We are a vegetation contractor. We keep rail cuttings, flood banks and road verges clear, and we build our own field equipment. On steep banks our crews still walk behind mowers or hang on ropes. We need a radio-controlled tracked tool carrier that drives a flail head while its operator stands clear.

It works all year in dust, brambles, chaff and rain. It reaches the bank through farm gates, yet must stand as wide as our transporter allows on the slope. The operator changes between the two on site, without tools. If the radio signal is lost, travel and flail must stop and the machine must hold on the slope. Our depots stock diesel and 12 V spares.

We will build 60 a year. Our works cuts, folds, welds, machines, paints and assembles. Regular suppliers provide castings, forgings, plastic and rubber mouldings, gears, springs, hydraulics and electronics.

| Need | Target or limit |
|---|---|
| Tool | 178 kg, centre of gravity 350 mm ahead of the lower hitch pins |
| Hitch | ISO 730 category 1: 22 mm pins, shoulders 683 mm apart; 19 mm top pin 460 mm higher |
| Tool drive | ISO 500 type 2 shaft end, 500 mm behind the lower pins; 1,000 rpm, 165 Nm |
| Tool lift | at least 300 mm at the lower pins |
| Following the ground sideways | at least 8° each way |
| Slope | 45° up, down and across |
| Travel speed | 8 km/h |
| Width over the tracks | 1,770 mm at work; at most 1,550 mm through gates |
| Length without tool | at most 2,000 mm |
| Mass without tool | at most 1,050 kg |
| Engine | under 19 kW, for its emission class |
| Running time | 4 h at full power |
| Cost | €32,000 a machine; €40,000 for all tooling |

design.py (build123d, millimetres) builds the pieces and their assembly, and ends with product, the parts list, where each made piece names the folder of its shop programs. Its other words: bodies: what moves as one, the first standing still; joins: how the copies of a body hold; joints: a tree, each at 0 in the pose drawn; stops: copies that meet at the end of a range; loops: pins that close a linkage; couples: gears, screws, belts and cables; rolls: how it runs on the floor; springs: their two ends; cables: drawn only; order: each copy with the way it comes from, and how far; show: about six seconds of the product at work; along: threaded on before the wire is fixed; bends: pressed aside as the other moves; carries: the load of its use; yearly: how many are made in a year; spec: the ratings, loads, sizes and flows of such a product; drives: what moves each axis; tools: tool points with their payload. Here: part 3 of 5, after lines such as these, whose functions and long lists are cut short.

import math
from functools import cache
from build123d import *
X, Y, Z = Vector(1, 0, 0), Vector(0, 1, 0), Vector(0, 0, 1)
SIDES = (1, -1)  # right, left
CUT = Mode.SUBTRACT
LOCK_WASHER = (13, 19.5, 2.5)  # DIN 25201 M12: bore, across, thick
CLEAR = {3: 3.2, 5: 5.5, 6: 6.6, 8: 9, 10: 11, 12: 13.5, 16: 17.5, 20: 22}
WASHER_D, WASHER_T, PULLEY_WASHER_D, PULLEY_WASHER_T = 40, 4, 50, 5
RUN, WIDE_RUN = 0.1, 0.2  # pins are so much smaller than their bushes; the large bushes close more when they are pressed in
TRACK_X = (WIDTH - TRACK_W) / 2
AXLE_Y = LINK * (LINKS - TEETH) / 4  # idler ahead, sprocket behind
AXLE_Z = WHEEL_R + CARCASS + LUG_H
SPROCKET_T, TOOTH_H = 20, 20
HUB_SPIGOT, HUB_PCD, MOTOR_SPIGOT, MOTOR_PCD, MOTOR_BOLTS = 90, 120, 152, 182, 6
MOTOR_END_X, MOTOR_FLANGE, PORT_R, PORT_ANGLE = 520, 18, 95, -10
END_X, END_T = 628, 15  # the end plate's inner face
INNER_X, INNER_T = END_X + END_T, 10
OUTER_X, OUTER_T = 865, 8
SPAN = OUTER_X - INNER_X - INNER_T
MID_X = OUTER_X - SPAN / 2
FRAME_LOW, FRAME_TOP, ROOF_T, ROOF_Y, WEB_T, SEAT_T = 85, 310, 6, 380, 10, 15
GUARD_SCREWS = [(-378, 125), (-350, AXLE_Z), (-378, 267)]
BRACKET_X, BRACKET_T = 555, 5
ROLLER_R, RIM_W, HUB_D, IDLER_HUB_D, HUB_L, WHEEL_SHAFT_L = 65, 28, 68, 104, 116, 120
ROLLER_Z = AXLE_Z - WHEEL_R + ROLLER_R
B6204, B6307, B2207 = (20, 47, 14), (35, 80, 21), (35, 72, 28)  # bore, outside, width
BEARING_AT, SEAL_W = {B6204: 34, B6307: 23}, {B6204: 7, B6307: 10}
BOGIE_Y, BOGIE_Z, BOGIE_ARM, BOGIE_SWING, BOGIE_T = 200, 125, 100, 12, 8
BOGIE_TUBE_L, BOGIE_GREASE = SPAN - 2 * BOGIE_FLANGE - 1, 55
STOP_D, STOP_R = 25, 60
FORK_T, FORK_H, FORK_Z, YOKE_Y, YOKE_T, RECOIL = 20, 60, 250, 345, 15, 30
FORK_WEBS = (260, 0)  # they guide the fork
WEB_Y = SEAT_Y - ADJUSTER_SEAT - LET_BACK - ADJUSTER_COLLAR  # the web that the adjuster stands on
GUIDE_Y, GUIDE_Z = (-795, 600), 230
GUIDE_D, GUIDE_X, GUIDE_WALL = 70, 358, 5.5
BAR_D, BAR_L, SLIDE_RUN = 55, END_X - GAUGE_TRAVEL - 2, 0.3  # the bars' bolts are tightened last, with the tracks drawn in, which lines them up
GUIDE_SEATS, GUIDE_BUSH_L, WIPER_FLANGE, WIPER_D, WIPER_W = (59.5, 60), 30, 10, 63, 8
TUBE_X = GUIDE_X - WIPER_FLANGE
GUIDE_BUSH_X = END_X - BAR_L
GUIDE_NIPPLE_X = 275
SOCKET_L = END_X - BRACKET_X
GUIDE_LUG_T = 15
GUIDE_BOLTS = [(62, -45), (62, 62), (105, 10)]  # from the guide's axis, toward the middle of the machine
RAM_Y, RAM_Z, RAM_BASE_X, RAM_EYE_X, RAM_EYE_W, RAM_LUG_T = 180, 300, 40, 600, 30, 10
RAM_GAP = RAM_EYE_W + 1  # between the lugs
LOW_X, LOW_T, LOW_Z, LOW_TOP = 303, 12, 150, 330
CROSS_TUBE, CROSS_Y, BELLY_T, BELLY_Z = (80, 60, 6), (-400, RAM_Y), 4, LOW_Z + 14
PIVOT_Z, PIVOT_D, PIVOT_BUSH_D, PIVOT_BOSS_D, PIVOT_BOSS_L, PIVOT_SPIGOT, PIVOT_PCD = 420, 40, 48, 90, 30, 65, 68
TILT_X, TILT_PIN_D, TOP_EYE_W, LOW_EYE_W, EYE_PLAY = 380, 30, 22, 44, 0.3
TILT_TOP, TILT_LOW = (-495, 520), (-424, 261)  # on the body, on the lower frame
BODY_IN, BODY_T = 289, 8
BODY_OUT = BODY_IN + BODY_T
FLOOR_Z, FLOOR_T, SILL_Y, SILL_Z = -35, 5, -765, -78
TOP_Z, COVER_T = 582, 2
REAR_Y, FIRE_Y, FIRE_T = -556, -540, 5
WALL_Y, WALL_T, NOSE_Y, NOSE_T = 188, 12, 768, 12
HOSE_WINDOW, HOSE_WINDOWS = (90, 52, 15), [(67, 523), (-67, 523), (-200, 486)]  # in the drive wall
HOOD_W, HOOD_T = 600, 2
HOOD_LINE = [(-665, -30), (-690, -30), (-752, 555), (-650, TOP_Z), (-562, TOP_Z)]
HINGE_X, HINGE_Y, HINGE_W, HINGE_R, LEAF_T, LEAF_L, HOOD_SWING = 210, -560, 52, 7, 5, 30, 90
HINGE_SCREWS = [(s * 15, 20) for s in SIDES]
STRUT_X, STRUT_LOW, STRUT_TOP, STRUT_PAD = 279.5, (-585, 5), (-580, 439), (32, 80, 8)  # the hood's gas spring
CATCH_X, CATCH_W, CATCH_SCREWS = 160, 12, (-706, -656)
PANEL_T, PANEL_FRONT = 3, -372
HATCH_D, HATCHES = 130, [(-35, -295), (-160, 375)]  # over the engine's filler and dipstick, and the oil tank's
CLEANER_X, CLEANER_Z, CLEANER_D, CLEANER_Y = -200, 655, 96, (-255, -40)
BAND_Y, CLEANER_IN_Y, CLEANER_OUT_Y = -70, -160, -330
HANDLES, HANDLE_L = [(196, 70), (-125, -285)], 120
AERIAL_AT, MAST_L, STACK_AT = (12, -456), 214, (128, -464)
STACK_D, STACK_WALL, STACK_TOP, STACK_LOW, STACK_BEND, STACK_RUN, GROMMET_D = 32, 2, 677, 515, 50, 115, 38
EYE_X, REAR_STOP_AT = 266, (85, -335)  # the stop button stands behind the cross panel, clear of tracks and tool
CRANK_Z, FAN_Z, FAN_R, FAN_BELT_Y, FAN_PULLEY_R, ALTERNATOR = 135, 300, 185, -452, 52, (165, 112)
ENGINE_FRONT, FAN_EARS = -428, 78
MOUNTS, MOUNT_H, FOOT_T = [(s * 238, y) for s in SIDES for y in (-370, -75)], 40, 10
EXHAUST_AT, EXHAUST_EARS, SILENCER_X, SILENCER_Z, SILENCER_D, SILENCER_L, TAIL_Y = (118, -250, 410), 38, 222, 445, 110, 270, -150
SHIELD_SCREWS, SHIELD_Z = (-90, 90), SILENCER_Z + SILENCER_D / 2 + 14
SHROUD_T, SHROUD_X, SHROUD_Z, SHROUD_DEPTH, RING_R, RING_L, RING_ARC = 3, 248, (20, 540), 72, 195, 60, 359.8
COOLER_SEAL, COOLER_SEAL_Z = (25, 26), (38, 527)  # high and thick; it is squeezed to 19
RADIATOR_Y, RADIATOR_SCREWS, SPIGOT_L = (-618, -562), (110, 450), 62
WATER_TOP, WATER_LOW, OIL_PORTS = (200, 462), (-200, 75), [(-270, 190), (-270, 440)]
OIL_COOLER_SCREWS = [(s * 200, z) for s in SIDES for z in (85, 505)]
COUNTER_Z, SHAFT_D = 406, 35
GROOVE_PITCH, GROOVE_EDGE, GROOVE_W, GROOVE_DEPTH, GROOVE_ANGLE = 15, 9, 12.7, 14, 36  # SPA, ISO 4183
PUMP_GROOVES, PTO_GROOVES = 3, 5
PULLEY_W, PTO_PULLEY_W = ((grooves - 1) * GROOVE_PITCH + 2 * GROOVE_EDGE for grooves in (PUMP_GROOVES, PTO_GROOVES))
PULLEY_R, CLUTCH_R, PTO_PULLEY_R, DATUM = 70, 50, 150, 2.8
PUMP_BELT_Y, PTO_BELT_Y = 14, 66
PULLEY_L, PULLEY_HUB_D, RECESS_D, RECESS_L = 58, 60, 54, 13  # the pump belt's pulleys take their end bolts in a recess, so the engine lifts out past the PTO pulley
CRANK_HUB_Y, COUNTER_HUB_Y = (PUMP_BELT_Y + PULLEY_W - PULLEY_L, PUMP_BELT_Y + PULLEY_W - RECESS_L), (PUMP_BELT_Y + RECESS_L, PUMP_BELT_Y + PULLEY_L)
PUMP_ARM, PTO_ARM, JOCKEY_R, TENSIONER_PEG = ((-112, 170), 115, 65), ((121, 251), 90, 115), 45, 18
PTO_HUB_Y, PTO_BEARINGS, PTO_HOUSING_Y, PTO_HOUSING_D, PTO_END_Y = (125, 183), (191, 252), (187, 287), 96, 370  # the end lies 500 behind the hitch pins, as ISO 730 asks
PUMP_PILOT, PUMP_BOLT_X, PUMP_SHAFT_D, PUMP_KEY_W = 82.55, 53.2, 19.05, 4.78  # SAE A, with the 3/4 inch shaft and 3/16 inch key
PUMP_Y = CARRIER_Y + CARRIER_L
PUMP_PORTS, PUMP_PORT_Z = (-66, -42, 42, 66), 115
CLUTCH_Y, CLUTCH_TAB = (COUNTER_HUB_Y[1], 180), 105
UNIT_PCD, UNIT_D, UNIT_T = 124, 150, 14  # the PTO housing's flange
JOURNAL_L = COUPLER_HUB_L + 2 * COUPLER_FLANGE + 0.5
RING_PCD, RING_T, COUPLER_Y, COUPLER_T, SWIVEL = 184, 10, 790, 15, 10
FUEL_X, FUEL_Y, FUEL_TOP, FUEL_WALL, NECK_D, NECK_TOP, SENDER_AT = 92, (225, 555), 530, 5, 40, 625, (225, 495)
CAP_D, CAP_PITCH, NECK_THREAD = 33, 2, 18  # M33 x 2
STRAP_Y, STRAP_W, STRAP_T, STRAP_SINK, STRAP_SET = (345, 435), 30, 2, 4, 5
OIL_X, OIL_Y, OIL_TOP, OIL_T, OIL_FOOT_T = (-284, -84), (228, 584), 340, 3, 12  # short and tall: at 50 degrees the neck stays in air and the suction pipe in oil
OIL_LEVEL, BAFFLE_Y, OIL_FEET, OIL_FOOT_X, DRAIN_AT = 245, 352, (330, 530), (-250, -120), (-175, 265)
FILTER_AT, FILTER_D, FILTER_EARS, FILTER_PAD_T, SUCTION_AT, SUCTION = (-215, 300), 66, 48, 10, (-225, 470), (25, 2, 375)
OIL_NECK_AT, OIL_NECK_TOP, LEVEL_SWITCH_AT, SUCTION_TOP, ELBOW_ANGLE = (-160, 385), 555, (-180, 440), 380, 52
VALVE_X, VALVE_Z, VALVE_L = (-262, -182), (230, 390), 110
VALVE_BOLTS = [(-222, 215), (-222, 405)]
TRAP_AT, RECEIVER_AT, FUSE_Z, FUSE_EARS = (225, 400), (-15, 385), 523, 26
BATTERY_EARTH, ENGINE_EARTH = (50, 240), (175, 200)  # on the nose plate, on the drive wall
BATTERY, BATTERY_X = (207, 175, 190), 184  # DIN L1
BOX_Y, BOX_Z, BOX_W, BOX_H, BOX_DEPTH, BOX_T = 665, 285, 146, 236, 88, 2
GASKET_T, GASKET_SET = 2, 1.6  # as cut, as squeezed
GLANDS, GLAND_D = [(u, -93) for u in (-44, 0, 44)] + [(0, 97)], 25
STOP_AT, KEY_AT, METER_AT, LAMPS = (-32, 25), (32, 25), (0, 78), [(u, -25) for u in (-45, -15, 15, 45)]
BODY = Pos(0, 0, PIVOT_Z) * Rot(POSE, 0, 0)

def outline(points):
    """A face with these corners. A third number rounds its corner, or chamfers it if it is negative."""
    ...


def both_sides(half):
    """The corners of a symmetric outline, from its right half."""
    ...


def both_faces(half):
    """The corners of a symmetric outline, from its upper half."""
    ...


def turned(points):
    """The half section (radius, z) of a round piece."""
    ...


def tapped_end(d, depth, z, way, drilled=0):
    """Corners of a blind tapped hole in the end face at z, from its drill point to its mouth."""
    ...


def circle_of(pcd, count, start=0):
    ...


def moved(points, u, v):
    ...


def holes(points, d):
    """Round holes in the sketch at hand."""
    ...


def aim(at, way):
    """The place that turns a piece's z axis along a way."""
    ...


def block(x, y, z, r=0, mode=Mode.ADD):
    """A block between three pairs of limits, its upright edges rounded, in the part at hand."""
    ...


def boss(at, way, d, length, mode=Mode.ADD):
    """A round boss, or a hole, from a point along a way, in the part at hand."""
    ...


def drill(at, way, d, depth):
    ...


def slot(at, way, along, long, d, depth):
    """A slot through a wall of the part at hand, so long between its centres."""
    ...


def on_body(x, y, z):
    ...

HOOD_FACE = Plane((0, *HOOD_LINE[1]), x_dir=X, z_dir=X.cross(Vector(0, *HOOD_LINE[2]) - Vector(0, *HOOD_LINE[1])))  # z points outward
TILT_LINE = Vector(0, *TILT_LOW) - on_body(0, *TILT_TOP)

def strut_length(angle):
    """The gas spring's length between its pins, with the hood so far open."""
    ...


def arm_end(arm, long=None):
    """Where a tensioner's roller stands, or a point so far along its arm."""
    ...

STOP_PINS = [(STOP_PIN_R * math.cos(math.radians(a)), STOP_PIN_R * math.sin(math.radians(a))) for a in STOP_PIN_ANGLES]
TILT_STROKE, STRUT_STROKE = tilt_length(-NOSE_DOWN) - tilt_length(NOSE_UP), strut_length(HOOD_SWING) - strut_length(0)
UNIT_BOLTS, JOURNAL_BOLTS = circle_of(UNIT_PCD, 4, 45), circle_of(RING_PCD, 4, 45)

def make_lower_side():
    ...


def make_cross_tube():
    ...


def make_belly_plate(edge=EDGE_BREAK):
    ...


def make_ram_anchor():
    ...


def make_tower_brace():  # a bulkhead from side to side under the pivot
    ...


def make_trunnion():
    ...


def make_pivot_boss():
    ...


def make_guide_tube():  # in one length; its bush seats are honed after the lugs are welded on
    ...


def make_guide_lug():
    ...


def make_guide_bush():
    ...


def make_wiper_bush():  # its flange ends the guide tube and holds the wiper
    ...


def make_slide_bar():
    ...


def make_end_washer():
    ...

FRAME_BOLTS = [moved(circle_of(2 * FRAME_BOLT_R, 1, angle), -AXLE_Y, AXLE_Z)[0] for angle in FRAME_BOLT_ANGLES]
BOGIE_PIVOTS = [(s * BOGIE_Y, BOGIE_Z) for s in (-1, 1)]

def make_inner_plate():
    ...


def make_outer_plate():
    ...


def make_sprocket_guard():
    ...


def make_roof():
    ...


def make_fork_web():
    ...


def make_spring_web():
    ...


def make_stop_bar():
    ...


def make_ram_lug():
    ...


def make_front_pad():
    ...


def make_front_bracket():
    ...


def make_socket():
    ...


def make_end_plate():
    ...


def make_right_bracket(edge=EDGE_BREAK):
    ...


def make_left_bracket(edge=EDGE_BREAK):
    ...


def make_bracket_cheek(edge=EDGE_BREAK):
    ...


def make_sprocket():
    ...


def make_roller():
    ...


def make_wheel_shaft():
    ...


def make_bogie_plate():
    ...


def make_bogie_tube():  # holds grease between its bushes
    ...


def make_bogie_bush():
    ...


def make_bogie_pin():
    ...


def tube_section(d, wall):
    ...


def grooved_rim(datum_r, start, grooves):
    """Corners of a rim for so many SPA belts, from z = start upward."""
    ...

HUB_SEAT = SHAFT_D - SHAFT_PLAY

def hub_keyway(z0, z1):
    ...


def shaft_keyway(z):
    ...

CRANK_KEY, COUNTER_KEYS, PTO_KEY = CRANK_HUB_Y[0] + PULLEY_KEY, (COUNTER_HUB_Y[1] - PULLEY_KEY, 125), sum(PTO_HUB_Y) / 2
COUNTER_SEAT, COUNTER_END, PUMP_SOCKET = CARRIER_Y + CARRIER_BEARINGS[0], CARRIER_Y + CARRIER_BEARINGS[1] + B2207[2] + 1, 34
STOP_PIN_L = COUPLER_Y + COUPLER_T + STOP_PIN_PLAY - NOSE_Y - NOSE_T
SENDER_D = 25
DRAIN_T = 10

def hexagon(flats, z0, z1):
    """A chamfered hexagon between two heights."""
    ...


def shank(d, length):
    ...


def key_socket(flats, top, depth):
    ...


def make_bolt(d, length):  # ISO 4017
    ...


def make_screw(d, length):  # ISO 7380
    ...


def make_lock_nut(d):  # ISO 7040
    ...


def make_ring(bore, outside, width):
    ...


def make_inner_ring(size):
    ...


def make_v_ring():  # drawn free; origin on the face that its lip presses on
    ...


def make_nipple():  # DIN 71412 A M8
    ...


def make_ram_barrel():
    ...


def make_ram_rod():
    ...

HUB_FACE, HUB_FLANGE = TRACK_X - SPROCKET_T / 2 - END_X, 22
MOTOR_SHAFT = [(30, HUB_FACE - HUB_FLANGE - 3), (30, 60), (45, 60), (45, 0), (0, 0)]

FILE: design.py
@cache
def make_motor():
    back, r = MOTOR_END_X - END_X, MOTOR_SPIGOT / 2
    with BuildPart() as motor:
        revolve(turned([(0, back), (r, back, -4), (r, -62), (r - 3, -62), (r - 3, -58), (r, -58), (r, -MOTOR_FLANGE), (MOTOR_PCD / 2 + 12, -MOTOR_FLANGE, -1), (MOTOR_PCD / 2 + 12, 0), (r, 0), (r, 28, -1),
                        (66, 34), (62, MOTOR_SHAFT[0][1], -2), (30.1, MOTOR_SHAFT[0][1]), (30.1, 60.1), (45.1, 60.1), (45.1, -0.1), (0, -0.1)]))
        block((60, PORT_R), (-32, 32), (-62, -MOTOR_FLANGE - 4), 3)  # ports
        for u, v in circle_of(MOTOR_PCD, MOTOR_BOLTS):
            drill((u, v, 0), -Z, 12, MOTOR_FLANGE)
    return motor.part


@cache
def make_motor_hub():
    with BuildPart() as hub:
        revolve(turned([(0, HUB_FACE + 18), (HUB_SPIGOT / 2, HUB_FACE + 18, -1), (HUB_SPIGOT / 2, HUB_FACE), (73, HUB_FACE, -1), (73, HUB_FACE - HUB_FLANGE, -1), (30, HUB_FACE - HUB_FLANGE), *MOTOR_SHAFT[1:]]))
        for u, v in circle_of(HUB_PCD, MOTOR_BOLTS):
            drill((u, v, HUB_FACE), -Z, 12, HUB_FLANGE)
    return hub.part


PUMP_FLANGE, PUMP_SECTIONS, GEAR_PUMP_Y = 14, (62, 174), 314


@cache
def make_pump():  # two piston pumps and a gear pump in line
    with BuildPart() as pump:
        with BuildSketch(Plane.XZ):
            SlotOverall(2 * PUMP_BOLT_X + 26, 40)
            Circle(48)
            holes([(s * PUMP_BOLT_X, 0) for s in SIDES], CLEAR[10])
        extrude(amount=-PUMP_FLANGE)
        boss((0, -6, 0), Y, PUMP_PILOT, 6)
        boss((0, 0, 0), Y, 76, GEAR_PUMP_Y)
        for y in PUMP_SECTIONS:
            block((-62, 62), (y, y + 106), (-65, 68), 12)
            for z in (-30, 30):
                boss((-60, y + 53, z), -X, 36, 48)  # swash plate solenoids
        block((-80, 80), (PUMP_SECTIONS[0] + 12, PUMP_SECTIONS[0] + 60), (66, PUMP_PORT_Z + 16), 5)  # ports
        block((-42, 42), (GEAR_PUMP_Y - 30, GEAR_PUMP_Y + 40), (-48, 48), 14)
        drill((0, -6, 0), Y, PUMP_SHAFT_D + RUN, 30)
        drill((0, 20, 0), Y, 30, 20)
    return pump.part


@cache
def make_pump_shaft():
    tip = COUNTER_END - 26 - PUMP_Y
    with BuildPart() as shaft:
        boss((0, tip, 0), Y, PUMP_SHAFT_D - 0.03, 25 - tip)
        boss((0, 20.1, 0), Y, 29.8, 19.8)
        block((0, PUMP_SHAFT_D / 2 + 2), (tip + 2, tip + 24), (0.01 - PUMP_KEY_W / 2, PUMP_KEY_W / 2 - 0.01))
    return shaft.part


VALVE_MID, VALVE_EAR = sum(VALVE_X) / 2, 12
ACCUMULATOR_AT = (VALVE_MID, WALL_Y - VALVE_L, VALVE_Z[1] - 45)

@cache
def make_valve_block():
    with BuildPart() as valves:
        block(VALVE_X, (-VALVE_L, 0), VALVE_Z, 3)
        block((VALVE_MID - 18, VALVE_MID + 18), (-VALVE_EAR, 0), (VALVE_Z[0] - 28, VALVE_Z[1] + 28))
        for y in (-VALVE_L + 20, -VALVE_L / 2, -20):
            for z in (40, 80, 120):
                boss((VALVE_X[1], y, VALVE_Z[0] + 15 + z), X, 32, 42)  # coils
        for x, z in VALVE_BOLTS:
            drill((x, 0, z), -Y, CLEAR[8], VALVE_EAR)
        drill((VALVE_MID, -VALVE_L, ACCUMULATOR_AT[2]), Y, 16, 18)
    return valves.part


@cache
def make_accumulator():
    with BuildPart() as bottle:
        revolve(turned([(0, 12), (46, 12, 36), (46, 120, 40), (0, 120)]))
        add(hexagon(32, 0, 16))
        revolve(shank(16, 14))
        boss((0, 0, 118), Z, 22, 14)
    return bottle.part


@cache
def make_oil_filter():
    with BuildPart() as filter_:
        with BuildSketch():
            SlotOverall(2 * FILTER_EARS + 20, 30)
            Circle(FILTER_D / 2 + 8)
            holes([(s * FILTER_EARS, 0) for s in SIDES], CLEAR[6])
        extrude(amount=10)
        revolve(turned([(0, -170), (FILTER_D / 2, -170, 12), (FILTER_D / 2, 0), (37, 0), (37, 60, -3), (28, 60), (28, 78, 5), (0, 78)]))
        for way in (Y, -Y):  # ports
            boss((0, 0, 35), way, 30, 50)
    return filter_.part


ELBOW_L = 45


@cache
def make_suction_elbow():  # origin on the pipe's end
    rise = COUNTER_Z - SUCTION_TOP
    with BuildPart() as elbow:
        add(hexagon(41, -18, 4))  # nut over the cutting ring
        boss((0, 0, 4), Z, 32, rise + 12)
        boss((0, 0, rise), X, 25, ELBOW_L + 35)  # hose tail
        for x in (ELBOW_L + 12, ELBOW_L + 26):
            boss((x, 0, rise), X, 27, 4)
        drill((0, 0, 0), -Z, SUCTION[0], 18)
        drill((0, 0, 0), Z, 20, rise + 10)
        drill((0, 0, rise), X, 20, ELBOW_L + 35)
    return elbow.part


@cache
def make_breather_cap():
    tip = OIL_LEVEL - 50 - OIL_NECK_TOP
    with BuildPart() as cap:
        revolve(turned([(0, tip), (2.5, tip), (2.5, -CAP_THREAD), (CAP_D / 2, -CAP_THREAD), (CAP_D / 2, 0), (24, 0), (24, 16, 4), (0, 16)]))
    return cap.part


@cache
def make_level_switch():
    tip = OIL_LEVEL - 110 - OIL_TOP
    with BuildPart() as switch:
        revolve(turned([(0, tip), (4, tip), (4, -DRAIN_T), (6, -DRAIN_T), (6, 0), (9, 0), (9, 22, 2), (0, 22)]))
        add(hexagon(19, 0, 6))
    return switch.part


# ---------------------------------------------------------------- bought units: engine, coolers and belts

FOOT_Z = FLOOR_Z + MOUNT_H - CRANK_Z
FAN_AXIS, FLYWHEEL_DEPTH, FLYWHEEL_COVER = FAN_Z - CRANK_Z, 60, 20
INTAKE_AT, WATER_OUT, WATER_IN = (-CLEANER_D / 2 - 137, CLEANER_OUT_Y, 400), (92, -393, 462), (WATER_LOW[0], -420, WATER_LOW[1])


def single_groove(datum_r, z):
    """Corners of a rim for one SPA belt, whose middle lies at z."""
    return [corner[:2] for corner in grooved_rim(datum_r, z - GROOVE_EDGE, 1)]


@cache
def make_engine():  # origin on the crank's axis, in the flywheel housing's face
    with BuildPart() as engine:
        block((-92, 92), (-385, -115), (-150, -70), 30)  # sump
        block((-110, 110), (-400, -100), (-72, 80), 10)  # crankcase
        block((-80, 80), (-400, -100), (80, 220), 14)  # cylinders
        block((-88, 88), (-404, -100), (220, 300), 10)  # head
        extrude(Plane.XZ.offset(110) * outline([(-62, 300), (62, 300), (56, 358, 22), (-56, 358, 22)]), 280)  # rocker cover
        boss((0, -310, 356), Z, 42, 16)  # oil filler
        boss((-72, -290, 298), Z, 10, 80)  # dipstick
        boss((-72, -290, 372), Z, 20, 14)
        extrude(Plane.XZ.offset(400) * outline([(-105, -70, 30), (105, -70, 30), (105, 205, 25), (-105, 205, 25), (-168, 130, 40), (-168, 40, 40)]), -400 - ENGINE_FRONT)  # timing cover
        boss((0, 0, 0), -Y, 300, 100)  # flywheel housing
        for x, y in MOUNTS:
            side = math.copysign(1, x)
            block((side * 100, x + side * 24), (y - 30, y + 30), (FOOT_Z, FOOT_Z + FOOT_T), 6)
            extrude(Plane.XZ.offset(-y - 30) * outline([(side * 100, FOOT_Z), (x - side * 28, FOOT_Z), (x - side * 28, FOOT_Z + 16), (side * 100, -20)]), 60)
            drill((x, y, FOOT_Z), Z, CLEAR[10], FOOT_T)
        block((-165, -105), (-400, -250), (45, 140), 12)  # injection pump
        for y in (-365, -325, -285):
            boss((-135, y, 138), Z, 8, 45)
            boss((-135, y, 180), Vector(60, 0, 50).normalized(), 8, 78)
        block((-145, -86), (-375, -130), (228, 282), 16)  # intake manifold
        block((INTAKE_AT[0] - 28, -140), (INTAKE_AT[1] - 28, INTAKE_AT[1] + 28), (228, INTAKE_AT[2] - CRANK_Z), 20)
        block((86, EXHAUST_AT[0] + 24), (-375, -130), (225, EXHAUST_AT[2] - CRANK_Z), 14)  # exhaust manifold
        boss((148, -92, 45), -Y, 84, 166)  # starter
        boss((150, -106, 102), -Y, 50, 104)
        boss((ALTERNATOR[0], -325, ALTERNATOR[1]), -Y, 112, 112)
        block((75, ALTERNATOR[0]), (-420, -400), (ALTERNATOR[1] + 20, ALTERNATOR[1] + 55))
        revolve(aim((ALTERNATOR[0], 0, ALTERNATOR[1]), Y) * turned([(0, FAN_BELT_Y - 9), *single_groove(32, FAN_BELT_Y), (12, FAN_BELT_Y + 9), (12, -430), (0, -430)]), Axis((ALTERNATOR[0], 0, ALTERNATOR[1]), Y))
        boss((-105, -190, 20), -X, 76, 85)  # oil filter
        block((-30, 45), (-432, -376), (296, WATER_OUT[2] - CRANK_Z + 20), 4)  # thermostat
        boss((WATER_OUT[0], WATER_OUT[1], WATER_OUT[2] - CRANK_Z), -X, 32, WATER_OUT[0] - 30)
        block((WATER_IN[0] - 18, -100), (WATER_IN[1], WATER_IN[1] + 36), (WATER_IN[2] - CRANK_Z - 18, WATER_IN[2] - CRANK_Z + 18), 8)
        drill((0, -FLYWHEEL_COVER, 0), -Y, 272, FLYWHEEL_DEPTH - FLYWHEEL_COVER)
        drill((0, 0, 0), -Y, 102, FLYWHEEL_COVER)
        for (x, z), d in ((PUMP_ARM[0], 10), (arm_end(PUMP_ARM, TENSIONER_PEG), 6)):
            drill((x, 0, z - CRANK_Z), -Y, d, 16)
        drill((0, 0, 0), -Y, 40 + RUN, -ENGINE_FRONT)
        for s in SIDES:
            drill((s * FAN_EARS, ENGINE_FRONT, FAN_AXIS), Y, 8, 18)
            drill((EXHAUST_AT[0], EXHAUST_AT[1] + s * EXHAUST_EARS, EXHAUST_AT[2] - CRANK_Z), -Z, 8, 18)
    return engine.part


@cache
def make_crankshaft():  # with its flywheel, stub shaft and fan pulley
    shoulder, tip, r = CRANK_HUB_Y[0], CRANK_HUB_Y[1] - 1, HUB_SEAT / 2
    with BuildPart() as crank:
        revolve(turned([(0, FAN_BELT_Y - 9), *single_groove(FAN_PULLEY_R, FAN_BELT_Y), (30, FAN_BELT_Y + 9), (30, ENGINE_FRONT - 0.2), (20, ENGINE_FRONT - 0.2), (20, 0.2 - FLYWHEEL_DEPTH), (130, 0.2 - FLYWHEEL_DEPTH),
                        (130, -FLYWHEEL_COVER - 4, -2), (50, -FLYWHEEL_COVER - 4), (50, shoulder, -1), (r, shoulder), (r, tip, -1), *tapped_end(12, 25, tip, -1)[::-1]]))
        extrude(shaft_keyway(CRANK_KEY), 10, dir=X, mode=CUT)
    return crank.part


@cache
def make_engine_mount():
    with BuildPart() as mount:
        revolve(turned([(0, 0), (28, 0), (28, 12), (21, MOUNT_H - 8), (28, MOUNT_H - 5), (28, MOUNT_H), (0, MOUNT_H)]))
        drill((0, 0, 0), Z, 10, 14)
        drill((0, 0, MOUNT_H), -Z, 10, 14)
    return mount.part


FAN_FLANGE = 8


@cache
def make_fan_spindle():
    with BuildPart() as spindle:
        with BuildSketch():
            SlotOverall(2 * FAN_EARS + 24, 24)
            Circle(34)
            holes([(s * FAN_EARS, 0) for s in SIDES], CLEAR[8])
        extrude(amount=FAN_FLANGE)
        boss((0, 0, 0), Z, 25, 70)
        boss((0, 0, 55), Z, 40, 15)
    return spindle.part


@cache
def make_fan():
    belt = ENGINE_FRONT - FAN_BELT_Y
    with BuildPart() as fan:
        revolve(turned([(12.55, belt - 9), *single_groove(FAN_PULLEY_R, belt), (35, belt + 9), (35, 56), (60, 56, 6), (60, 104, 12), (0, 104), (0, 70.1), (20.1, 70.1), (20.1, 54.9), (12.55, 54.9)]))
        blade = extrude(Pos(0, 0, 78) * Rot(32, 0, 0) * outline([(52, -20), (FAN_R - 3, -38, 14), (FAN_R - 3, 38, 14), (52, 20)]), 2, both=True, mode=Mode.PRIVATE)
        with PolarLocations(0, 6, 30):
            add(blade)
    return fan.part


def v_belt(wheels, ribs):
    """An SPA belt round wheels (x, y, datum radius), which are listed against the clock; one on its back has a negative radius."""
    top, foot = GROOVE_W / 2, GROOVE_W / 2 - 10 * math.tan(math.radians(GROOVE_ANGLE / 2))
    mids = [(k - (ribs - 1) / 2) * GROOVE_PITCH for k in range(ribs)]
    section = [p for z in mids for p in ((DATUM + 0.5, z - top), (DATUM, z - top), (DATUM - 10, z - foot), (DATUM - 10, z + foot), (DATUM, z + top), (DATUM + 0.5, z + top))][1:-1]
    section += [(DATUM + 2, mids[-1] + top), (DATUM + 2, mids[0] - top)]
    pairs = list(zip(wheels, wheels[1:] + wheels[:1]))
    leaves = [math.degrees(math.atan2(b[1] - a[1], b[0] - a[0]) - math.acos((a[2] - b[2]) / math.dist(a[:2], b[:2]))) for a, b in pairs]
    with BuildPart() as belt:
        for k, (a, b) in enumerate(pairs):
            face = turned(moved(section, a[2], 0))
            start, end = (leaves[k - 1], leaves[k]) if a[2] > 0 else (leaves[k], leaves[k - 1])
            revolve(Pos(*a[:2]) * Rot(0, 0, start) * face, Axis((*a[:2], 0), Z), (end - start) % 360)
            extrude(Pos(*a[:2]) * Rot(0, 0, leaves[k]) * face, math.sqrt(math.dist(a[:2], b[:2]) ** 2 - (a[2] - b[2]) ** 2), dir=Y.rotate(Axis.Z, leaves[k]))
    return belt.part


@cache
def make_fan_belt():
    return v_belt([(0, 0, FAN_PULLEY_R), (*ALTERNATOR, 32), (0, FAN_AXIS, FAN_PULLEY_R)], 1)


def jockey(arm):
    x, z = arm_end(arm)
    return x, z - CRANK_Z, -JOCKEY_R - DATUM - 2


@cache
def make_pump_belt():
    return v_belt([(0, 0, PULLEY_R), (0, COUNTER_Z - CRANK_Z, PULLEY_R), jockey(PUMP_ARM)], PUMP_GROOVES)


@cache
def make_pto_belt():
    return v_belt([(0, 0, PTO_PULLEY_R), jockey(PTO_ARM), (0, COUNTER_Z - CRANK_Z, CLUTCH_R)], PTO_GROOVES)


@cache
def make_tensioner(reach, belt, wide, case_d, case_l):  # its belt runs so far from its foot; spring case, arm and roller are drawn as one
    arm = min(belt - wide / 2 - 2, case_l)
    with BuildPart() as tensioner:
        boss((0, 0, 0), Z, case_d, case_l)
        with BuildSketch(Plane.XY.offset(arm)), Locations((reach / 2, 0)):
            SlotCenterToCenter(reach, 36)
        extrude(amount=-10)
        boss((reach, 0, arm), Z, 20, belt - arm)
        boss((reach, 0, belt - wide / 2), Z, 2 * JOCKEY_R, wide)
        boss((TENSIONER_PEG, 0, 0), -Z, 6 - RUN, 5)  # takes the spring's torque
        drill((0, 0, 0), Z, CLEAR[10], case_l)
    return tensioner.part


CLUTCH_DISC, CLUTCH_BOSS, CLUTCH_MOUTH_R = PTO_BELT_Y + PTO_PULLEY_W + 2, 20, PULLEY_HUB_D / 2 + 2


@cache
def make_clutch_rotor():  # with its armature and pulley, which reaches over the next pulley's hub
    with BuildPart() as rotor:
        revolve(turned([(SHAFT_D / 2, CLUTCH_Y[0], -0.5), (CLUTCH_MOUTH_R, CLUTCH_Y[0]), (CLUTCH_MOUTH_R, PTO_BELT_Y, -0.5), *grooved_rim(CLUTCH_R, PTO_BELT_Y, PTO_GROOVES),
                        (40, PTO_BELT_Y + PTO_PULLEY_W), (40, CLUTCH_DISC), (65, CLUTCH_DISC),
                        (65, CLUTCH_DISC + 9), (25, CLUTCH_DISC + 9), (25, CLUTCH_Y[1]), (23, CLUTCH_Y[1]), (23, COUNTER_SEAT), (SHAFT_D / 2, COUNTER_SEAT, -0.5)]))
        hub_keyway(CLUTCH_Y[0], COUNTER_SEAT)
    return rotor.part


@cache
def make_clutch_coil():
    with BuildPart() as coil:
        extrude(Plane.XY.offset(CLUTCH_DISC + 9.4) * tube_section(130, 39.9), CLUTCH_Y[1] - 2 - CLUTCH_DISC - 9.4)
        block((55, CLUTCH_TAB), (-12, 12), (WALL_Y - CLUTCH_BOSS, CLUTCH_Y[1] - 2))  # torque arm
        boss((CLUTCH_TAB, 0, WALL_Y), -Z, 26, CLUTCH_BOSS)
        slot((CLUTCH_TAB, 0, WALL_Y), -Z, X, 4, CLEAR[8], CLUTCH_BOSS)
    return coil.part


@cache
def make_radiator():
    half, (rear, front) = SHROUD_X - SHROUD_T, (RADIATOR_Y[0] - RADIATOR_Y[1], 0)
    with BuildPart() as radiator:
        block((-half, half), (rear, front), (SHROUD_Z[0] + 5, SHROUD_Z[1]))
        for y in (rear, front):
            block((20 - half, half - 20), (y - 6, y + 6), (105, 435), mode=CUT)  # core
        for x, z in (WATER_TOP, WATER_LOW):
            boss((x, 0, z), Y, 32, SPIGOT_L)
            boss((x, SPIGOT_L - 7, z), Y, 35, 4)  # hose bead
        boss((-120, rear / 2, SHROUD_Z[1]), Z, 46, 22)  # cap
        for s in SIDES:
            for z in RADIATOR_SCREWS:
                drill((s * half, rear / 2, z), -s * X, 8, 16)
        for x, z in OIL_COOLER_SCREWS:
            drill((x, rear, z), Y, 6, 14)
    return radiator.part


@cache
def make_cooler_seal():
    with BuildPart() as strip:
        block((SHROUD_T + 5 - SHROUD_X, SHROUD_X - SHROUD_T - 5), (-COOLER_SEAL[1], 0), (-COOLER_SEAL[0] / 2, COOLER_SEAL[0] / 2))
    return strip.part


OIL_COOLER_EAR = 6


@cache
def make_oil_cooler():
    with BuildPart() as cooler:
        block((-284, 245), (-42, -OIL_COOLER_EAR), (110, 480), 4)
        for z in range(130, 470, 20):
            block((-250, 215), (-43, -38), (z - 6, z + 6), mode=CUT)  # fins between the tubes
        for x, z in OIL_COOLER_SCREWS:
            block((x - 15, x + 15), (-OIL_COOLER_EAR, 0), (z - 14, z + 45) if z < FAN_Z else (z - 45, z + 14))
            drill((x, 0, z), -Y, CLEAR[6], OIL_COOLER_EAR)
        for x, z in OIL_PORTS:
            boss((x, -OIL_COOLER_EAR, z), Y, 22, 34)
    return cooler.part


EXHAUST_FLANGE = 8


@cache
def make_silencer():  # origin in its flange
    x, z = SILENCER_X - EXHAUST_AT[0], SILENCER_Z - EXHAUST_AT[2]
    with BuildPart() as silencer:
        with BuildSketch():
            SlotOverall(2 * EXHAUST_EARS + 24, 44, rotation=90)
            holes([(0, s * EXHAUST_EARS) for s in SIDES], CLEAR[8])
        extrude(amount=EXHAUST_FLANGE)
        block((-20, x), (-20, 20), (z - 20, z + 20), 12)
        boss((0, 0, 0), Z, 36, z)
        revolve(aim((x, 0, z), Y) * turned(both_faces([(0, SILENCER_L / 2), (SILENCER_D / 2, SILENCER_L / 2, 12)])), Axis((x, 0, z), Y))
        boss((x, TAIL_Y - EXHAUST_AT[1], z), X, 40, BODY_OUT + 10 - SILENCER_X)
        drill((x + 30, TAIL_Y - EXHAUST_AT[1], z), X, 36, 80)
        for y in SHIELD_SCREWS:
            boss((x, y, z), Z, 16, SHIELD_Z - SILENCER_Z)
            drill((x, y, SHIELD_Z - EXHAUST_AT[2]), -Z, 6, 13)
    return silencer.part


TRAP_EARS, TRAP_T = 32, 8


@cache
def make_fuel_filter():  # with water trap and lift pump
    with BuildPart() as trap:
        block((-TRAP_EARS - 12, TRAP_EARS + 12), (-TRAP_T, 0), (-14, 14))
        block((-14, 14), (-50, 0), (-12, 14))
        revolve(Pos(0, -62) * turned([(0, -160), (24, -160, 14), (24, -115), (34, -115, 4), (34, -16), (18, -16), (18, 22, 4), (0, 22)]), Axis((0, -62, 0), Z))
        for s in SIDES:
            drill((s * TRAP_EARS, 0, 0), -Y, CLEAR[8], TRAP_T)
    return trap.part


@cache
def make_fuel_sender():
    with BuildPart() as sender:
        revolve(turned([(0, FLOOR_Z + 20 - FUEL_TOP), (5, FLOOR_Z + 20 - FUEL_TOP), (5, -14), (SENDER_D / 2, -14), (SENDER_D / 2 + 1, -10), (SENDER_D / 2 + 1, 0), (22, 0), (22, 5), (12, 5), (12, 22, 3), (0, 22)]))
    return sender.part


# ---------------------------------------------------------------- bought fittings on top

@cache
def make_air_cleaner():
    r = CLEANER_D / 2
    with BuildPart() as can:
        revolve(aim((0, 0, 0), Y) * turned([(0, CLEANER_Y[0]), (r, CLEANER_Y[0]), (r, CLEANER_Y[1], 10), (0, CLEANER_Y[1])]), Axis.Y)
        boss((0, CLEANER_IN_Y, 0), -Z, 46, CLEANER_Z - TOP_Z + 58)  # inlet
    return can.part


@cache
def make_cleaner_elbow():
    with BuildPart() as cap:
        revolve(aim((0, 0, 0), Y) * turned([(0, CLEANER_Y[0] - 36), (CLEANER_D / 2 + 1, CLEANER_Y[0] - 36, 16), (CLEANER_D / 2 + 1, CLEANER_Y[0]), (0, CLEANER_Y[0])]), Axis.Y)
        with BuildLine(Plane.YZ) as path:
            FilletPolyline((CLEANER_Y[0] - 20, 0), (CLEANER_OUT_Y, 0), (CLEANER_OUT_Y, TOP_Z - CLEANER_Z - 25), radius=34)
        with BuildSketch(Plane.XZ.offset(20 - CLEANER_Y[0])):
            Circle(25)
        sweep(path=path.line)
    return cap.part


@cache
def make_cleaner_band():
    with BuildPart() as band:
        block((-34, 34), (-12, 12), (TOP_Z - CLEANER_Z, -30))
        boss((0, -12, 0), Y, CLEANER_D + 10, 24)
        drill((0, -12, 0), Y, CLEANER_D, 24)
        for s in SIDES:
            drill((s * 25, 0, TOP_Z - CLEANER_Z), Z, 6, 14)
    return band.part


@cache
def make_beacon():
    with BuildPart() as beacon:
        revolve(turned([(0, 0), (36, 0), (36, 10), (34, 10), (34, 42, 6), (0, 42)]))
        for s in SIDES:
            drill((s * 22, 0, 0), Z, 6, 14)
    return beacon.part


@cache
def make_isolator():
    with BuildPart() as switch:
        block((-20, 20), (-38, 38), (0, 14), 12)
        revolve(turned([(0, -40), (17, -40), (17, 26, 3), (8, 26), (8, 50), (0, 50)]))
        extrude(Plane.XZ * outline(both_sides([(8, 34), (22, 58, 4), (22, 76, 5)])), 6, both=True)  # key
        for s in SIDES:
            drill((0, s * 28, 0), Z, 6, 13)
    return switch.part


@cache
def make_handle():
    with BuildPart() as handle:
        with BuildLine(Plane.YZ) as path:
            FilletPolyline((-HANDLE_L / 2, 0), (-HANDLE_L / 2, 55), (HANDLE_L / 2, 55), (HANDLE_L / 2, 0), radius=20)
        with BuildSketch(Pos(0, -HANDLE_L / 2)):
            Circle(6)
        sweep(path=path.line)
        for s in SIDES:
            drill((0, s * HANDLE_L / 2, 0), Z, 6, 14)
    return handle.part


CAP_THREAD, CAP_SKIRT = 14, 28


@cache
def make_filler_cap():
    with BuildPart() as cap:
        revolve(turned([(0, -CAP_THREAD), (CAP_D / 2, -CAP_THREAD), (CAP_D / 2, 0), (NECK_D / 2 + 1, 0), (NECK_D / 2 + 1, -CAP_SKIRT), (25, -CAP_SKIRT), (25, 14, 4), (0, 14)]))
        for u, v in circle_of(54, 12):
            drill((u, v, -18), Z, 7, 34)  # grip
    return cap.part


@cache
def make_lifting_eye():  # its ring turns into the sling's plane
    with BuildPart() as eye:
        revolve(turned([(0, 0), (17.5, 0), (17.5, 3), (16, 3), (16, 4), (17.5, 4), (17.5, 8), (11, 14), (0, 14)]))
        revolve(shank(16, 24))
        with Locations(aim((0, 0, 32), X)):
            Torus(24.5, 7)
    return eye.part


@cache
def make_hatch():
    r = HATCH_D / 2
    with BuildPart() as cover:
        revolve(turned([(0, 0), (r - 2, 0), (r - 2, -COVER_T - 4), (r, -COVER_T - 4), (r + 0.5, -COVER_T), (r, -COVER_T), (r, 0), (r + 5, 0), (r + 3, 2), (0, 2)]))
    return cover.part


@cache
def make_aerial_mast():
    with BuildPart() as mast:
        revolve(turned([(0, 0), (12, 0), (12, 20, -3), (7, 20), (7, MAST_L), (0, MAST_L)]))
        revolve(shank(12, 14))
    return mast.part


@cache
def make_aerial_head():
    with BuildPart() as head:
        revolve(turned([(0, MAST_L), (25, MAST_L, 3), (25, MAST_L + 52, 6), (0, MAST_L + 52)]))
    return head.part


@cache
def make_rain_cap():
    r = STACK_D / 2
    with BuildPart() as cap:
        extrude(Plane.XZ * outline(both_sides([(73, -4), (73, 10, 3), (60, 16, 6), (48, 47, 16)])), 28, both=True)
        block((-73, 73), (-28, 28), (-4, 47), 16, Mode.INTERSECT)
        block((-70, 70), (-25, 25), (-4, 6), 13, CUT)
        block((-45, 45), (-25, 25), (6, 30), 13, CUT)  # air way from under the rim to the stack's mouth
        for s in SIDES:
            block((-2, 2), (s * (r - 1), s * 25), (0, 30))  # ribs that carry the cap on its sleeve
        revolve(turned([(r, -45), (r + 3, -45), (r + 3, -26), (r + 1.5, -26), (r + 1.5, 6), (r - STACK_WALL, 6), (r - STACK_WALL, 0), (r, 0)]))
    return cap.part


@cache
def make_grommet():
    r = GROMMET_D / 2
    with BuildPart() as grommet:
        revolve(turned([(STACK_D / 2 - 0.4, 0.5 - PANEL_T), (r, 0.5 - PANEL_T, -0.5), (r, 0), (r + 2, 0), (r, 18, 2), (STACK_D / 2 - 0.4, 18)]))
    return grommet.part


@cache
def make_hose_grommet(size, wall):
    bore, r = size[0] / 2, size[1] / 2
    with BuildPart() as grommet:
        revolve(turned(both_faces([(bore, wall / 2 + 3, 1), (r + 2, wall / 2 + 3, -1), (r + 2, wall / 2), (r, wall / 2)])))
    return grommet.part


@cache
def make_edge_trim():
    w, h, r = HOSE_WINDOW
    with BuildPart() as trim:
        block((-w / 2, w / 2), (-h / 2, h / 2), (-WALL_T / 2, WALL_T / 2), r)
        for s in SIDES:
            block((-w / 2 - 2, w / 2 + 2), (-h / 2 - 2, h / 2 + 2), (s * WALL_T / 2, s * (WALL_T / 2 + 2)), r + 2)
        block((2 - w / 2, w / 2 - 2), (2 - h / 2, h / 2 - 2), (-WALL_T, WALL_T), r - 2, CUT)
    return trim.part


def hinge_leaf(way, knuckles):
    with BuildPart() as leaf:
        block((-HINGE_W / 2, HINGE_W / 2), (way * (HINGE_R + 0.5), way * LEAF_L), (0, LEAF_T))
        for x0, x1 in knuckles:
            block((x0, x1), (way * 1, way * LEAF_L), (0, LEAF_T))
            boss((x0, 0, HINGE_R), X, 2 * HINGE_R - 0.4, x1 - x0)
        for u, v in HINGE_SCREWS:
            drill((u, way * v, 0), Z, CLEAR[6], LEAF_T)
    return leaf.part


@cache
def make_fixed_leaf():
    knuckles = [(-HINGE_W / 2, -12), (12, HINGE_W / 2)]
    with BuildPart() as leaf:
        add(hinge_leaf(1, knuckles))
        boss((-HINGE_W / 2, 0, HINGE_R), X, 6, HINGE_W)
    return leaf.part


@cache
def make_moving_leaf():
    with BuildPart() as leaf:
        add(hinge_leaf(-1, [(-11.9, 11.9)]))
        drill((-HINGE_W / 2, 0, HINGE_R), X, 6 + RUN, HINGE_W)
    return leaf.part


STRUT_D, STRUT_ROD, STRUT_TUBE_L, STRUT_GLAND, STRUT_PISTON, STRUT_PIN_D = 18, 8, 290, 20, 10, 10
STRUT_PAD_X = HOOD_W / 2 - HOOD_T - STRUT_PAD[2]


def strut_eye(bore):
    boss((-STRUT_D / 2, 0, 0), X, STRUT_D, STRUT_D)
    drill((-STRUT_D / 2, 0, 0), X, bore + RUN, STRUT_D)


@cache
def make_strut_tube():
    with BuildPart() as tube:
        revolve(turned([(0, 0), (STRUT_ROD / 2, 0), (STRUT_ROD / 2, -20), (STRUT_D / 2, -20, 3), (STRUT_D / 2, -STRUT_TUBE_L, -1), (0, -STRUT_TUBE_L)]))
        strut_eye(12)
        drill((0, 0, -STRUT_TUBE_L), Z, STRUT_ROD + RUN, STRUT_GLAND)
        drill((0, 0, STRUT_GLAND - STRUT_TUBE_L), Z, 15, STRUT_STROKE + STRUT_PISTON + 10)
    return tube.part


@cache
def make_strut_rod():
    long = strut_length(HOOD_SWING) - STRUT_TUBE_L + STRUT_GLAND
    with BuildPart() as rod:
        boss((0, 0, 0), Z, STRUT_ROD, long)
        boss((0, 0, long), Z, 15 - RUN, STRUT_PISTON)
        strut_eye(STRUT_PIN_D)
    return rod.part


STRUT_END_L = STRUT_PAD_X - STRUT_X


@cache
def make_strut_end():  # the swivel in the tube's eye
    half = STRUT_D / 2 + RUN
    with BuildPart() as swivel:
        revolve(turned([(0, -half - 2), (8, -half - 2), (8, -half), (6, -half), (6, half), (8, half), (8, STRUT_END_L), (0, STRUT_END_L)]))
        drill((0, 0, STRUT_END_L), -Z, 8, 14)
    return swivel.part


@cache
def make_strut_pin():  # origin at its shoulder
    long = BODY_IN - STRUT_X + STRUT_D / 2 + 0.3
    with BuildPart() as pin:
        boss((0, 0, 0), Z, STRUT_PIN_D, long)
        boss((0, 0, long), Z, 16, 7)
        revolve(shank(8, BODY_T))
        key_socket(5, long + 7, 4)
    return pin.part


@cache
def make_hood_catch():  # the hood's edge snaps over its hump
    (stop, low), (face, _), *_ = HOOD_LINE
    with BuildPart() as catch:
        extrude(Plane.YZ * outline([(SILL_Y + 16, FLOOR_Z), (stop + 20, FLOOR_Z), (stop + 20, low + 15, 2), (stop, low + 15, 2), (stop, low - 0.5), (face - 1, low - 0.5), (face - 6, low + 5), (face - 26, low + 5), (SILL_Y + 16, low - 2)]), CATCH_W / 2, both=True)
        for y in CATCH_SCREWS:
            drill((0, y, FLOOR_Z), Z, 5, 6)
    return catch.part


# ---------------------------------------------------------------- bought electrics

BATTERY_POSTS = [(s * 75, -BATTERY[1] + 25) for s in SIDES]


@cache
def make_battery():
    w, d, h = BATTERY
    with BuildPart() as battery:
        block((-w / 2, w / 2), (-d, 0), (0, h), 5)
        block((-STRAP_W / 2 - 0.5, STRAP_W / 2 + 0.5), (-d, 0), (h - STRAP_SINK, h), mode=CUT)
        for y in (-d, 0):
            drill((-STRAP_W / 2 - 0.5, y, h - STRAP_SINK), X, 6, STRAP_W + 1)
        for x, y in BATTERY_POSTS:
            block((x - 30, x + 30), (y - 26, y + 24), (h - 22, h), mode=CUT)
            boss((x, y, h - 22), Z, 18, 19)
    return battery.part


@cache
def make_battery_fuse():  # on its post clamp
    with BuildPart() as fuse:
        boss((0, 0, 0), Z, 30, 19)
        block((-15, 15), (-15, 15), (19, 45), 3)
        drill((0, 0, 0), Z, 18, 19)
    return fuse.part


FUSE_EAR = 4


@cache
def make_supply_fuse():
    with BuildPart() as holder:
        block((-13, 13), (-22, 0), (-19, 19), 3)
        block((-8, 8), (-FUSE_EAR, 0), (-FUSE_EARS - 6, FUSE_EARS + 6))
        for s in SIDES:
            drill((0, 0, s * FUSE_EARS), -Y, CLEAR[5], FUSE_EAR)
    return holder.part


LUG_T = 3


@cache
def make_cable_lug():  # DIN 46235, 25 mm2, M8
    with BuildPart() as lug:
        block((-9, 20), (-8, 8), (0, LUG_T), 4)
        boss((16, 0, 5), X, 10, 20)
        drill((0, 0, 0), Z, 8.4, LUG_T)
    return lug.part


RECEIVER_EAR, RECEIVER_DEPTH = 4, 45
AERIAL_SOCKET, TNC_SIZE = (-35, 25), (11, 12)  # TNC socket for the aerial's lead: place; across, long


@cache
def make_receiver():
    with BuildPart() as receiver:
        block((-60, 60), (-RECEIVER_DEPTH, 0), (-48, 48), 6)
        boss((AERIAL_SOCKET[0], -RECEIVER_DEPTH, AERIAL_SOCKET[1]), -Y, *TNC_SIZE)
        block((-82, 82), (-RECEIVER_EAR, 0), (5, 35))
        for s in SIDES:
            drill((s * 72, 0, 20), -Y, CLEAR[6], RECEIVER_EAR)
    return receiver.part


@cache
def make_stop_button():
    with BuildPart() as button:
        revolve(turned([(0, -42), (10, -42), (10, -14), (11, -14), (11, 0), (15, 0), (15, 10), (11, 10), (11, 18), (20, 18, 2), (20, 32, 8), (0, 32)]))
    return button.part


@cache
def make_key_switch():
    with BuildPart() as switch:
        revolve(turned([(0, -42), (10, -42), (10, -14), (11, -14), (11, 0), (15, 0), (15, 8, -2), (0, 8)]))
        extrude(Plane.YZ * outline(both_sides([(4, 7), (4, 12), (13, 16, 3), (13, 34, 8)])), 2, both=True)
    return switch.part


@cache
def make_snap_in(d, depth):
    """A round lamp or meter that snaps into the control panel."""
    with BuildPart() as insert:
        revolve(turned([(0, -depth), (d / 2, -depth), (d / 2, -BOX_T - 5), (d / 2 + 0.5, -BOX_T), (d / 2, -BOX_T), (d / 2, 0), (d / 2 + 2.5, 0), (d / 2 + 2.5, 4, 2), (0, 4)]))
    return insert.part


@cache
def make_gland():
    with BuildPart() as gland:
        add(hexagon(30, 0, 7))
        revolve(turned([(0, 7), (14, 7), (14, 26, 6), (0, 26)]))
        revolve(shank(GLAND_D, 10))
        drill((0, 0, -10), Z, 16, 36)
    return gland.part


# ---------------------------------------------------------------- places

def out(s, x, y, z):
    """On the right (s = 1) or left side, a piece's z pointing outward."""
    return aim((s * x, y, z), s * X)


def inward(s, x, y, z):
    return aim((s * x, y, z), -s * X)


def handed(s):
    return Rot(0, 0, 90 - 90 * s)


def b_at(x, y, z, way=Z):
    """In the body."""
    return BODY * aim((x, y, z), way)


def up(z):
    return Pos(0, 0, z)


FLIP = Rot(180, 0, 0)
BOGIES = [(s, y) for s in SIDES for y, _ in BOGIE_PIVOTS]
ROLLERS = [(s, y + k * BOGIE_ARM, ROLLER_Z) for s, y in BOGIES for k in (-1, 1)]
ROLLER_ENDS = [aim((s * TRACK_X, y, z), e * X) for s, y, z in ROLLERS for e in SIDES]
IDLER_ENDS = [aim((s * TRACK_X, AXLE_Y, AXLE_Z), e * X) for s in SIDES for e in SIDES]
BOGIE_ENDS = [aim((s * MID_X, y, BOGIE_Z), e * X) for s, y in BOGIES for e in SIDES]
ADJUSTERS = [aim((s * TRACK_X, WEB_Y, FORK_Z), Y) * handed(s) for s in SIDES]
RAM_PINS = [s * x for x in (RAM_BASE_X, RAM_EYE_X) for s in SIDES]
GUIDE_ENDS = [(s, y) for y in GUIDE_Y for s in SIDES]
MOTORS = [out(s, END_X, -AXLE_Y, AXLE_Z) for s in SIDES]
MOTOR_CASES = [place * Rot(0, 0, s * PORT_ANGLE) for s, place in zip(SIDES, MOTORS)]
PIVOTS = [out(s, LOW_X + LOW_T + PIVOT_BOSS_L, 0, PIVOT_Z) for s in SIDES]
CYLINDERS = [Location(Plane(on_body(s * TILT_X, *TILT_TOP), x_dir=X, z_dir=TILT_LINE)) for s in SIDES]
CRANK, COUNTER = b_at(0, 0, CRANK_Z, Y), b_at(0, 0, COUNTER_Z, Y)
FAN = b_at(0, ENGINE_FRONT, FAN_Z, -Y)
TENSIONERS = [b_at(PUMP_ARM[0][0], 0, PUMP_ARM[0][1], Y) * Rot(0, 0, -PUMP_ARM[2]), b_at(PTO_ARM[0][0], WALL_Y, PTO_ARM[0][1], -Y) * Rot(0, 0, PTO_ARM[2])]
ELBOW = Pos(*SUCTION_AT, SUCTION_TOP) * Rot(0, 0, ELBOW_ANGLE)

HUB_Y = NOSE_Y + NOSE_T + JOURNAL_L / 2
HITCH_Y = COUPLER_Y + COUPLER_T
HOOD = BODY * Location(HOOD_FACE)
HINGES = [b_at(s * HINGE_X, HINGE_Y, TOP_Z) for s in SIDES]
STRUT = BODY * Location(Plane((STRUT_X, *STRUT_LOW), x_dir=X, z_dir=Vector(0, *STRUT_TOP) - Vector(0, *STRUT_LOW)))
BOX = b_at(-BODY_OUT, BOX_Y, BOX_Z, -X) * Rot(0, 0, 180)
PANEL = BOX * up(2 * BOX_T + GASKET_SET)
CLEANER = b_at(CLEANER_X, 0, CLEANER_Z)
SKIN_X = BODY_OUT + COVER_T
GUIDES = [Pos(0, y, GUIDE_Z) * handed(-math.copysign(1, y)) for y in GUIDE_Y]
SWITCHES = [PANEL * Pos(*STOP_AT), b_at(*REAR_STOP_AT, TOP_Z), PANEL * Pos(*KEY_AT)]
GUARD_Y, RING_FACE = FIRE_Y + FIRE_T + RING_L, NOSE_Y + NOSE_T + JOURNAL_L + RING_T
POSTS = [(BATTERY_X + x, NOSE_Y + y) for x, y in BATTERY_POSTS]  # minus, plus
EARTHS = [b_at(BATTERY_EARTH[0], NOSE_Y, BATTERY_EARTH[1], -Y) * Rot(0, 0, 90), b_at(ENGINE_EARTH[0], WALL_Y, ENGINE_EARTH[1], -Y)]

# The bolts of the guides, sprockets, pulleys, PTO housing and coupler stops stand on wedge lock washers
LOCK = up(LOCK_WASHER[2])
GUIDE_LOCKS = [out(s, LOW_X + LOW_T + GUIDE_LUG_T, y - math.copysign(u, y), GUIDE_Z + v) for s, y in GUIDE_ENDS for u, v in GUIDE_BOLTS]
SPROCKET_LOCKS = [place * Pos(u, v, HUB_FACE + SPROCKET_T) for place in MOTORS for u, v in circle_of(HUB_PCD, MOTOR_BOLTS)]
PULLEY_ENDS = [CRANK * up(CRANK_HUB_Y[1]), COUNTER * up(COUNTER_HUB_Y[0]) * FLIP, CRANK * up(PTO_HUB_Y[0]) * FLIP]
UNIT_LOCKS = [CRANK * Pos(u, v, WALL_Y + WALL_T + UNIT_T) for u, v in UNIT_BOLTS]
STOP_ENDS = [b_at(x, NOSE_Y + NOSE_T + STOP_PIN_L, CRANK_Z + z, Y) for x, z in STOP_PINS]

if __name__ == "__main__":
    assembly = Compound(children=[
        *[Pos(s * (LOW_X + LOW_T / 2), 0, 0) * make_lower_side() for s in SIDES],  # Lower side
        *[Pos(0, y, LOW_Z + CROSS_TUBE[1] / 2) * make_cross_tube() for y in CROSS_Y],  # Cross tube
        Pos(0, sum(CROSS_Y) / 2, BELLY_Z) * make_belly_plate(),  # Belly plate-1
        make_tower_brace(),  # Tower brace-1
        *[Pos(0, RAM_Y + e * (RAM_GAP + RAM_LUG_T) / 2, RAM_Z) * make_ram_anchor() for e in SIDES],  # Ram anchor
        *[out(s, LOW_X, *TILT_LOW) * make_trunnion() for s in SIDES],  # Trunnion
        *[out(s, LOW_X, 0, PIVOT_Z) * make_pivot_boss() for s in SIDES],  # Pivot boss
        *[place * make_guide_tube() for place in GUIDES],  # Guide tube
        *[place * aim((s * GUIDE_NIPPLE_X, GUIDE_D / 2, 0), Y) * make_nipple() for place in GUIDES for s in SIDES],  # Guide nipple
        *[Pos(s * (LOW_X + LOW_T + GUIDE_LUG_T / 2), y, GUIDE_Z) * handed(-math.copysign(1, y)) * make_guide_lug() for s, y in GUIDE_ENDS],  # Guide lug
        *[out(s, GUIDE_BUSH_X, y, GUIDE_Z) * make_guide_bush() for s, y in GUIDE_ENDS],  # Guide bush
        *[out(s, TUBE_X, y, GUIDE_Z) * make_wiper_bush() for s, y in GUIDE_ENDS],  # Wiper bush
        *[out(s, GUIDE_X - WIPER_W, y, GUIDE_Z) * make_ring(BAR_D - SLIDE_RUN, WIPER_D, WIPER_W) for s, y in GUIDE_ENDS],  # Wiper
        *[place * make_ring(*LOCK_WASHER) for place in GUIDE_LOCKS],  # Guide lock washer
        *[place * LOCK * make_bolt(12, 30) for place in GUIDE_LOCKS],  # Guide bolt
        *[out(s, RAM_BASE_X, RAM_Y, RAM_Z) * make_ram_barrel() for s in SIDES],  # Ram barrel
        *[out(s, RAM_EYE_X, RAM_Y, RAM_Z) * make_ram_rod() for s in SIDES],  # Ram rod
        *[aim((x, RAM_Y - RAM_GAP / 2 - RAM_LUG_T, RAM_Z), -Y) * make_bolt(20, 80) for x in RAM_PINS],  # Ram bolt
        *[aim((x, RAM_Y + RAM_GAP / 2 + RAM_LUG_T, RAM_Z), Y) * make_lock_nut(20) for x in RAM_PINS],  # Ram nut

        *[Pos(s * (INNER_X + INNER_T / 2), 0, 0) * make_inner_plate() for s in SIDES],  # Inner plate
        *[Pos(s * (OUTER_X + OUTER_T / 2), 0, 0) * make_outer_plate() for s in SIDES],  # Outer plate
        *[Pos(s * MID_X, 0, FRAME_TOP) * handed(s) * make_roof() for s in SIDES],  # Roof
        *[Pos(s * TRACK_X, y, 0) * handed(s) * make_fork_web() for s in SIDES for y in FORK_WEBS],  # Fork web
        *[Pos(s * TRACK_X, WEB_Y - SEAT_T / 2, 0) * handed(s) * make_spring_web() for s in SIDES],  # Spring web
        *[out(s, MID_X, y, BOGIE_Z + STOP_R) * make_stop_bar() for s, y in BOGIES],  # Stop bar
        *[Pos(s * RAM_EYE_X, RAM_Y + e * (RAM_GAP + RAM_LUG_T) / 2, RAM_Z) * handed(s) * make_ram_lug() for s in SIDES for e in SIDES],  # Ram lug
        *[Pos(s * (END_X + END_T / 2), GUIDE_Y[1], GUIDE_Z) * make_front_pad() for s in SIDES],  # Front pad
        *[Pos(s * (END_X - SOCKET_L / 2), GUIDE_Y[1], GUIDE_Z) * make_front_bracket() for s in SIDES],  # Front bracket
        *[Pos(s * (END_X + END_T / 2), 0, 0) * make_end_plate() for s in SIDES],  # End plate
        *[out(s, BRACKET_X, y, GUIDE_Z) * make_socket() for s, y in GUIDE_ENDS],  # Socket
        *[Pos(s * (BRACKET_X + BRACKET_T / 2), 0, 0) * make_bracket_cheek() for s in SIDES],  # Bracket cheek
        Pos(BRACKET_X, 0, 0) * make_right_bracket(),  # Right bracket-1
        Pos(-BRACKET_X, 0, 0) * make_left_bracket(),  # Left bracket-1
        *[inward(s, END_X, y, z) * make_bolt(10, 25) for s in SIDES for y, z in FRAME_BOLTS],  # End plate bolt
        *[out(s, END_X, y, GUIDE_Z) * make_slide_bar() for s, y in GUIDE_ENDS],  # Slide bar
        *[out(s, INNER_X, GUIDE_Y[0], GUIDE_Z) * make_bolt(16, 40) for s in SIDES],  # Rear bar bolt
        *[out(s, INNER_X + INNER_T, GUIDE_Y[1], GUIDE_Z) * make_bolt(16, 50) for s in SIDES],  # Front bar bolt
        *[place * make_motor() for place in MOTOR_CASES],  # Motor
        *[place * make_motor_hub() for place in MOTORS],  # Motor hub
        *[place * Pos(u, v, END_T + INNER_T) * make_bolt(12, 40) for place in MOTOR_CASES for u, v in circle_of(MOTOR_PCD, MOTOR_BOLTS)],  # Motor bolt
        *[out(s, TRACK_X, -AXLE_Y, AXLE_Z) * make_sprocket() for s in SIDES],  # Sprocket
        *[place * make_ring(*LOCK_WASHER) for place in SPROCKET_LOCKS],  # Sprocket lock washer
        *[place * LOCK * make_bolt(12, 40) for place in SPROCKET_LOCKS],  # Sprocket bolt
        *[Pos(s * (OUTER_X + OUTER_T + PANEL_T / 2), 0, 0) * make_sprocket_guard() for s in SIDES],  # Sprocket guard
        *[out(s, OUTER_X + OUTER_T + PANEL_T, y, z) * make_screw(8, 12) for s in SIDES for y, z in GUARD_SCREWS],  # Guard screw
        *[Pos(s * TRACK_X + e * (WHEEL_SHAFT_L + BOGIE_T) / 2, y, BOGIE_Z) * make_bogie_plate() for s, y in BOGIES for e in SIDES],  # Bogie plate
        *[out(s, MID_X, y, BOGIE_Z) * make_bogie_tube() for s, y in BOGIES],  # Bogie tube
        *[end * up(BOGIE_TUBE_L / 2) * make_bogie_bush() for end in BOGIE_ENDS],  # Bogie bush
        *[end * up(SPAN / 2) * make_v_ring() for end in BOGIE_ENDS],  # Bogie seal
        *[out(s, OUTER_X, y, BOGIE_Z) * make_bogie_pin() for s, y in BOGIES],  # Bogie pin
        *[inward(s, INNER_X, y, BOGIE_Z) * make_nipple() for s, y in BOGIES],  # Bogie nipple
        *[out(s, OUTER_X + OUTER_T, y, BOGIE_Z) * make_end_washer() for s, y in BOGIES],  # Bogie washer
        *[out(s, OUTER_X + OUTER_T + WASHER_T, y, BOGIE_Z) * make_bolt(12, 25) for s, y in BOGIES],  # Bogie bolt
        *[out(s, TRACK_X, y, z) * make_roller() for s, y, z in ROLLERS],  # Roller
        *[out(s, TRACK_X, y, z) * make_wheel_shaft() for s, y, z in ROLLERS],  # Wheel shaft
        *[end * up(BEARING_AT[B6204]) * make_inner_ring(B6204) for end in ROLLER_ENDS],  # Wheel bearing inner
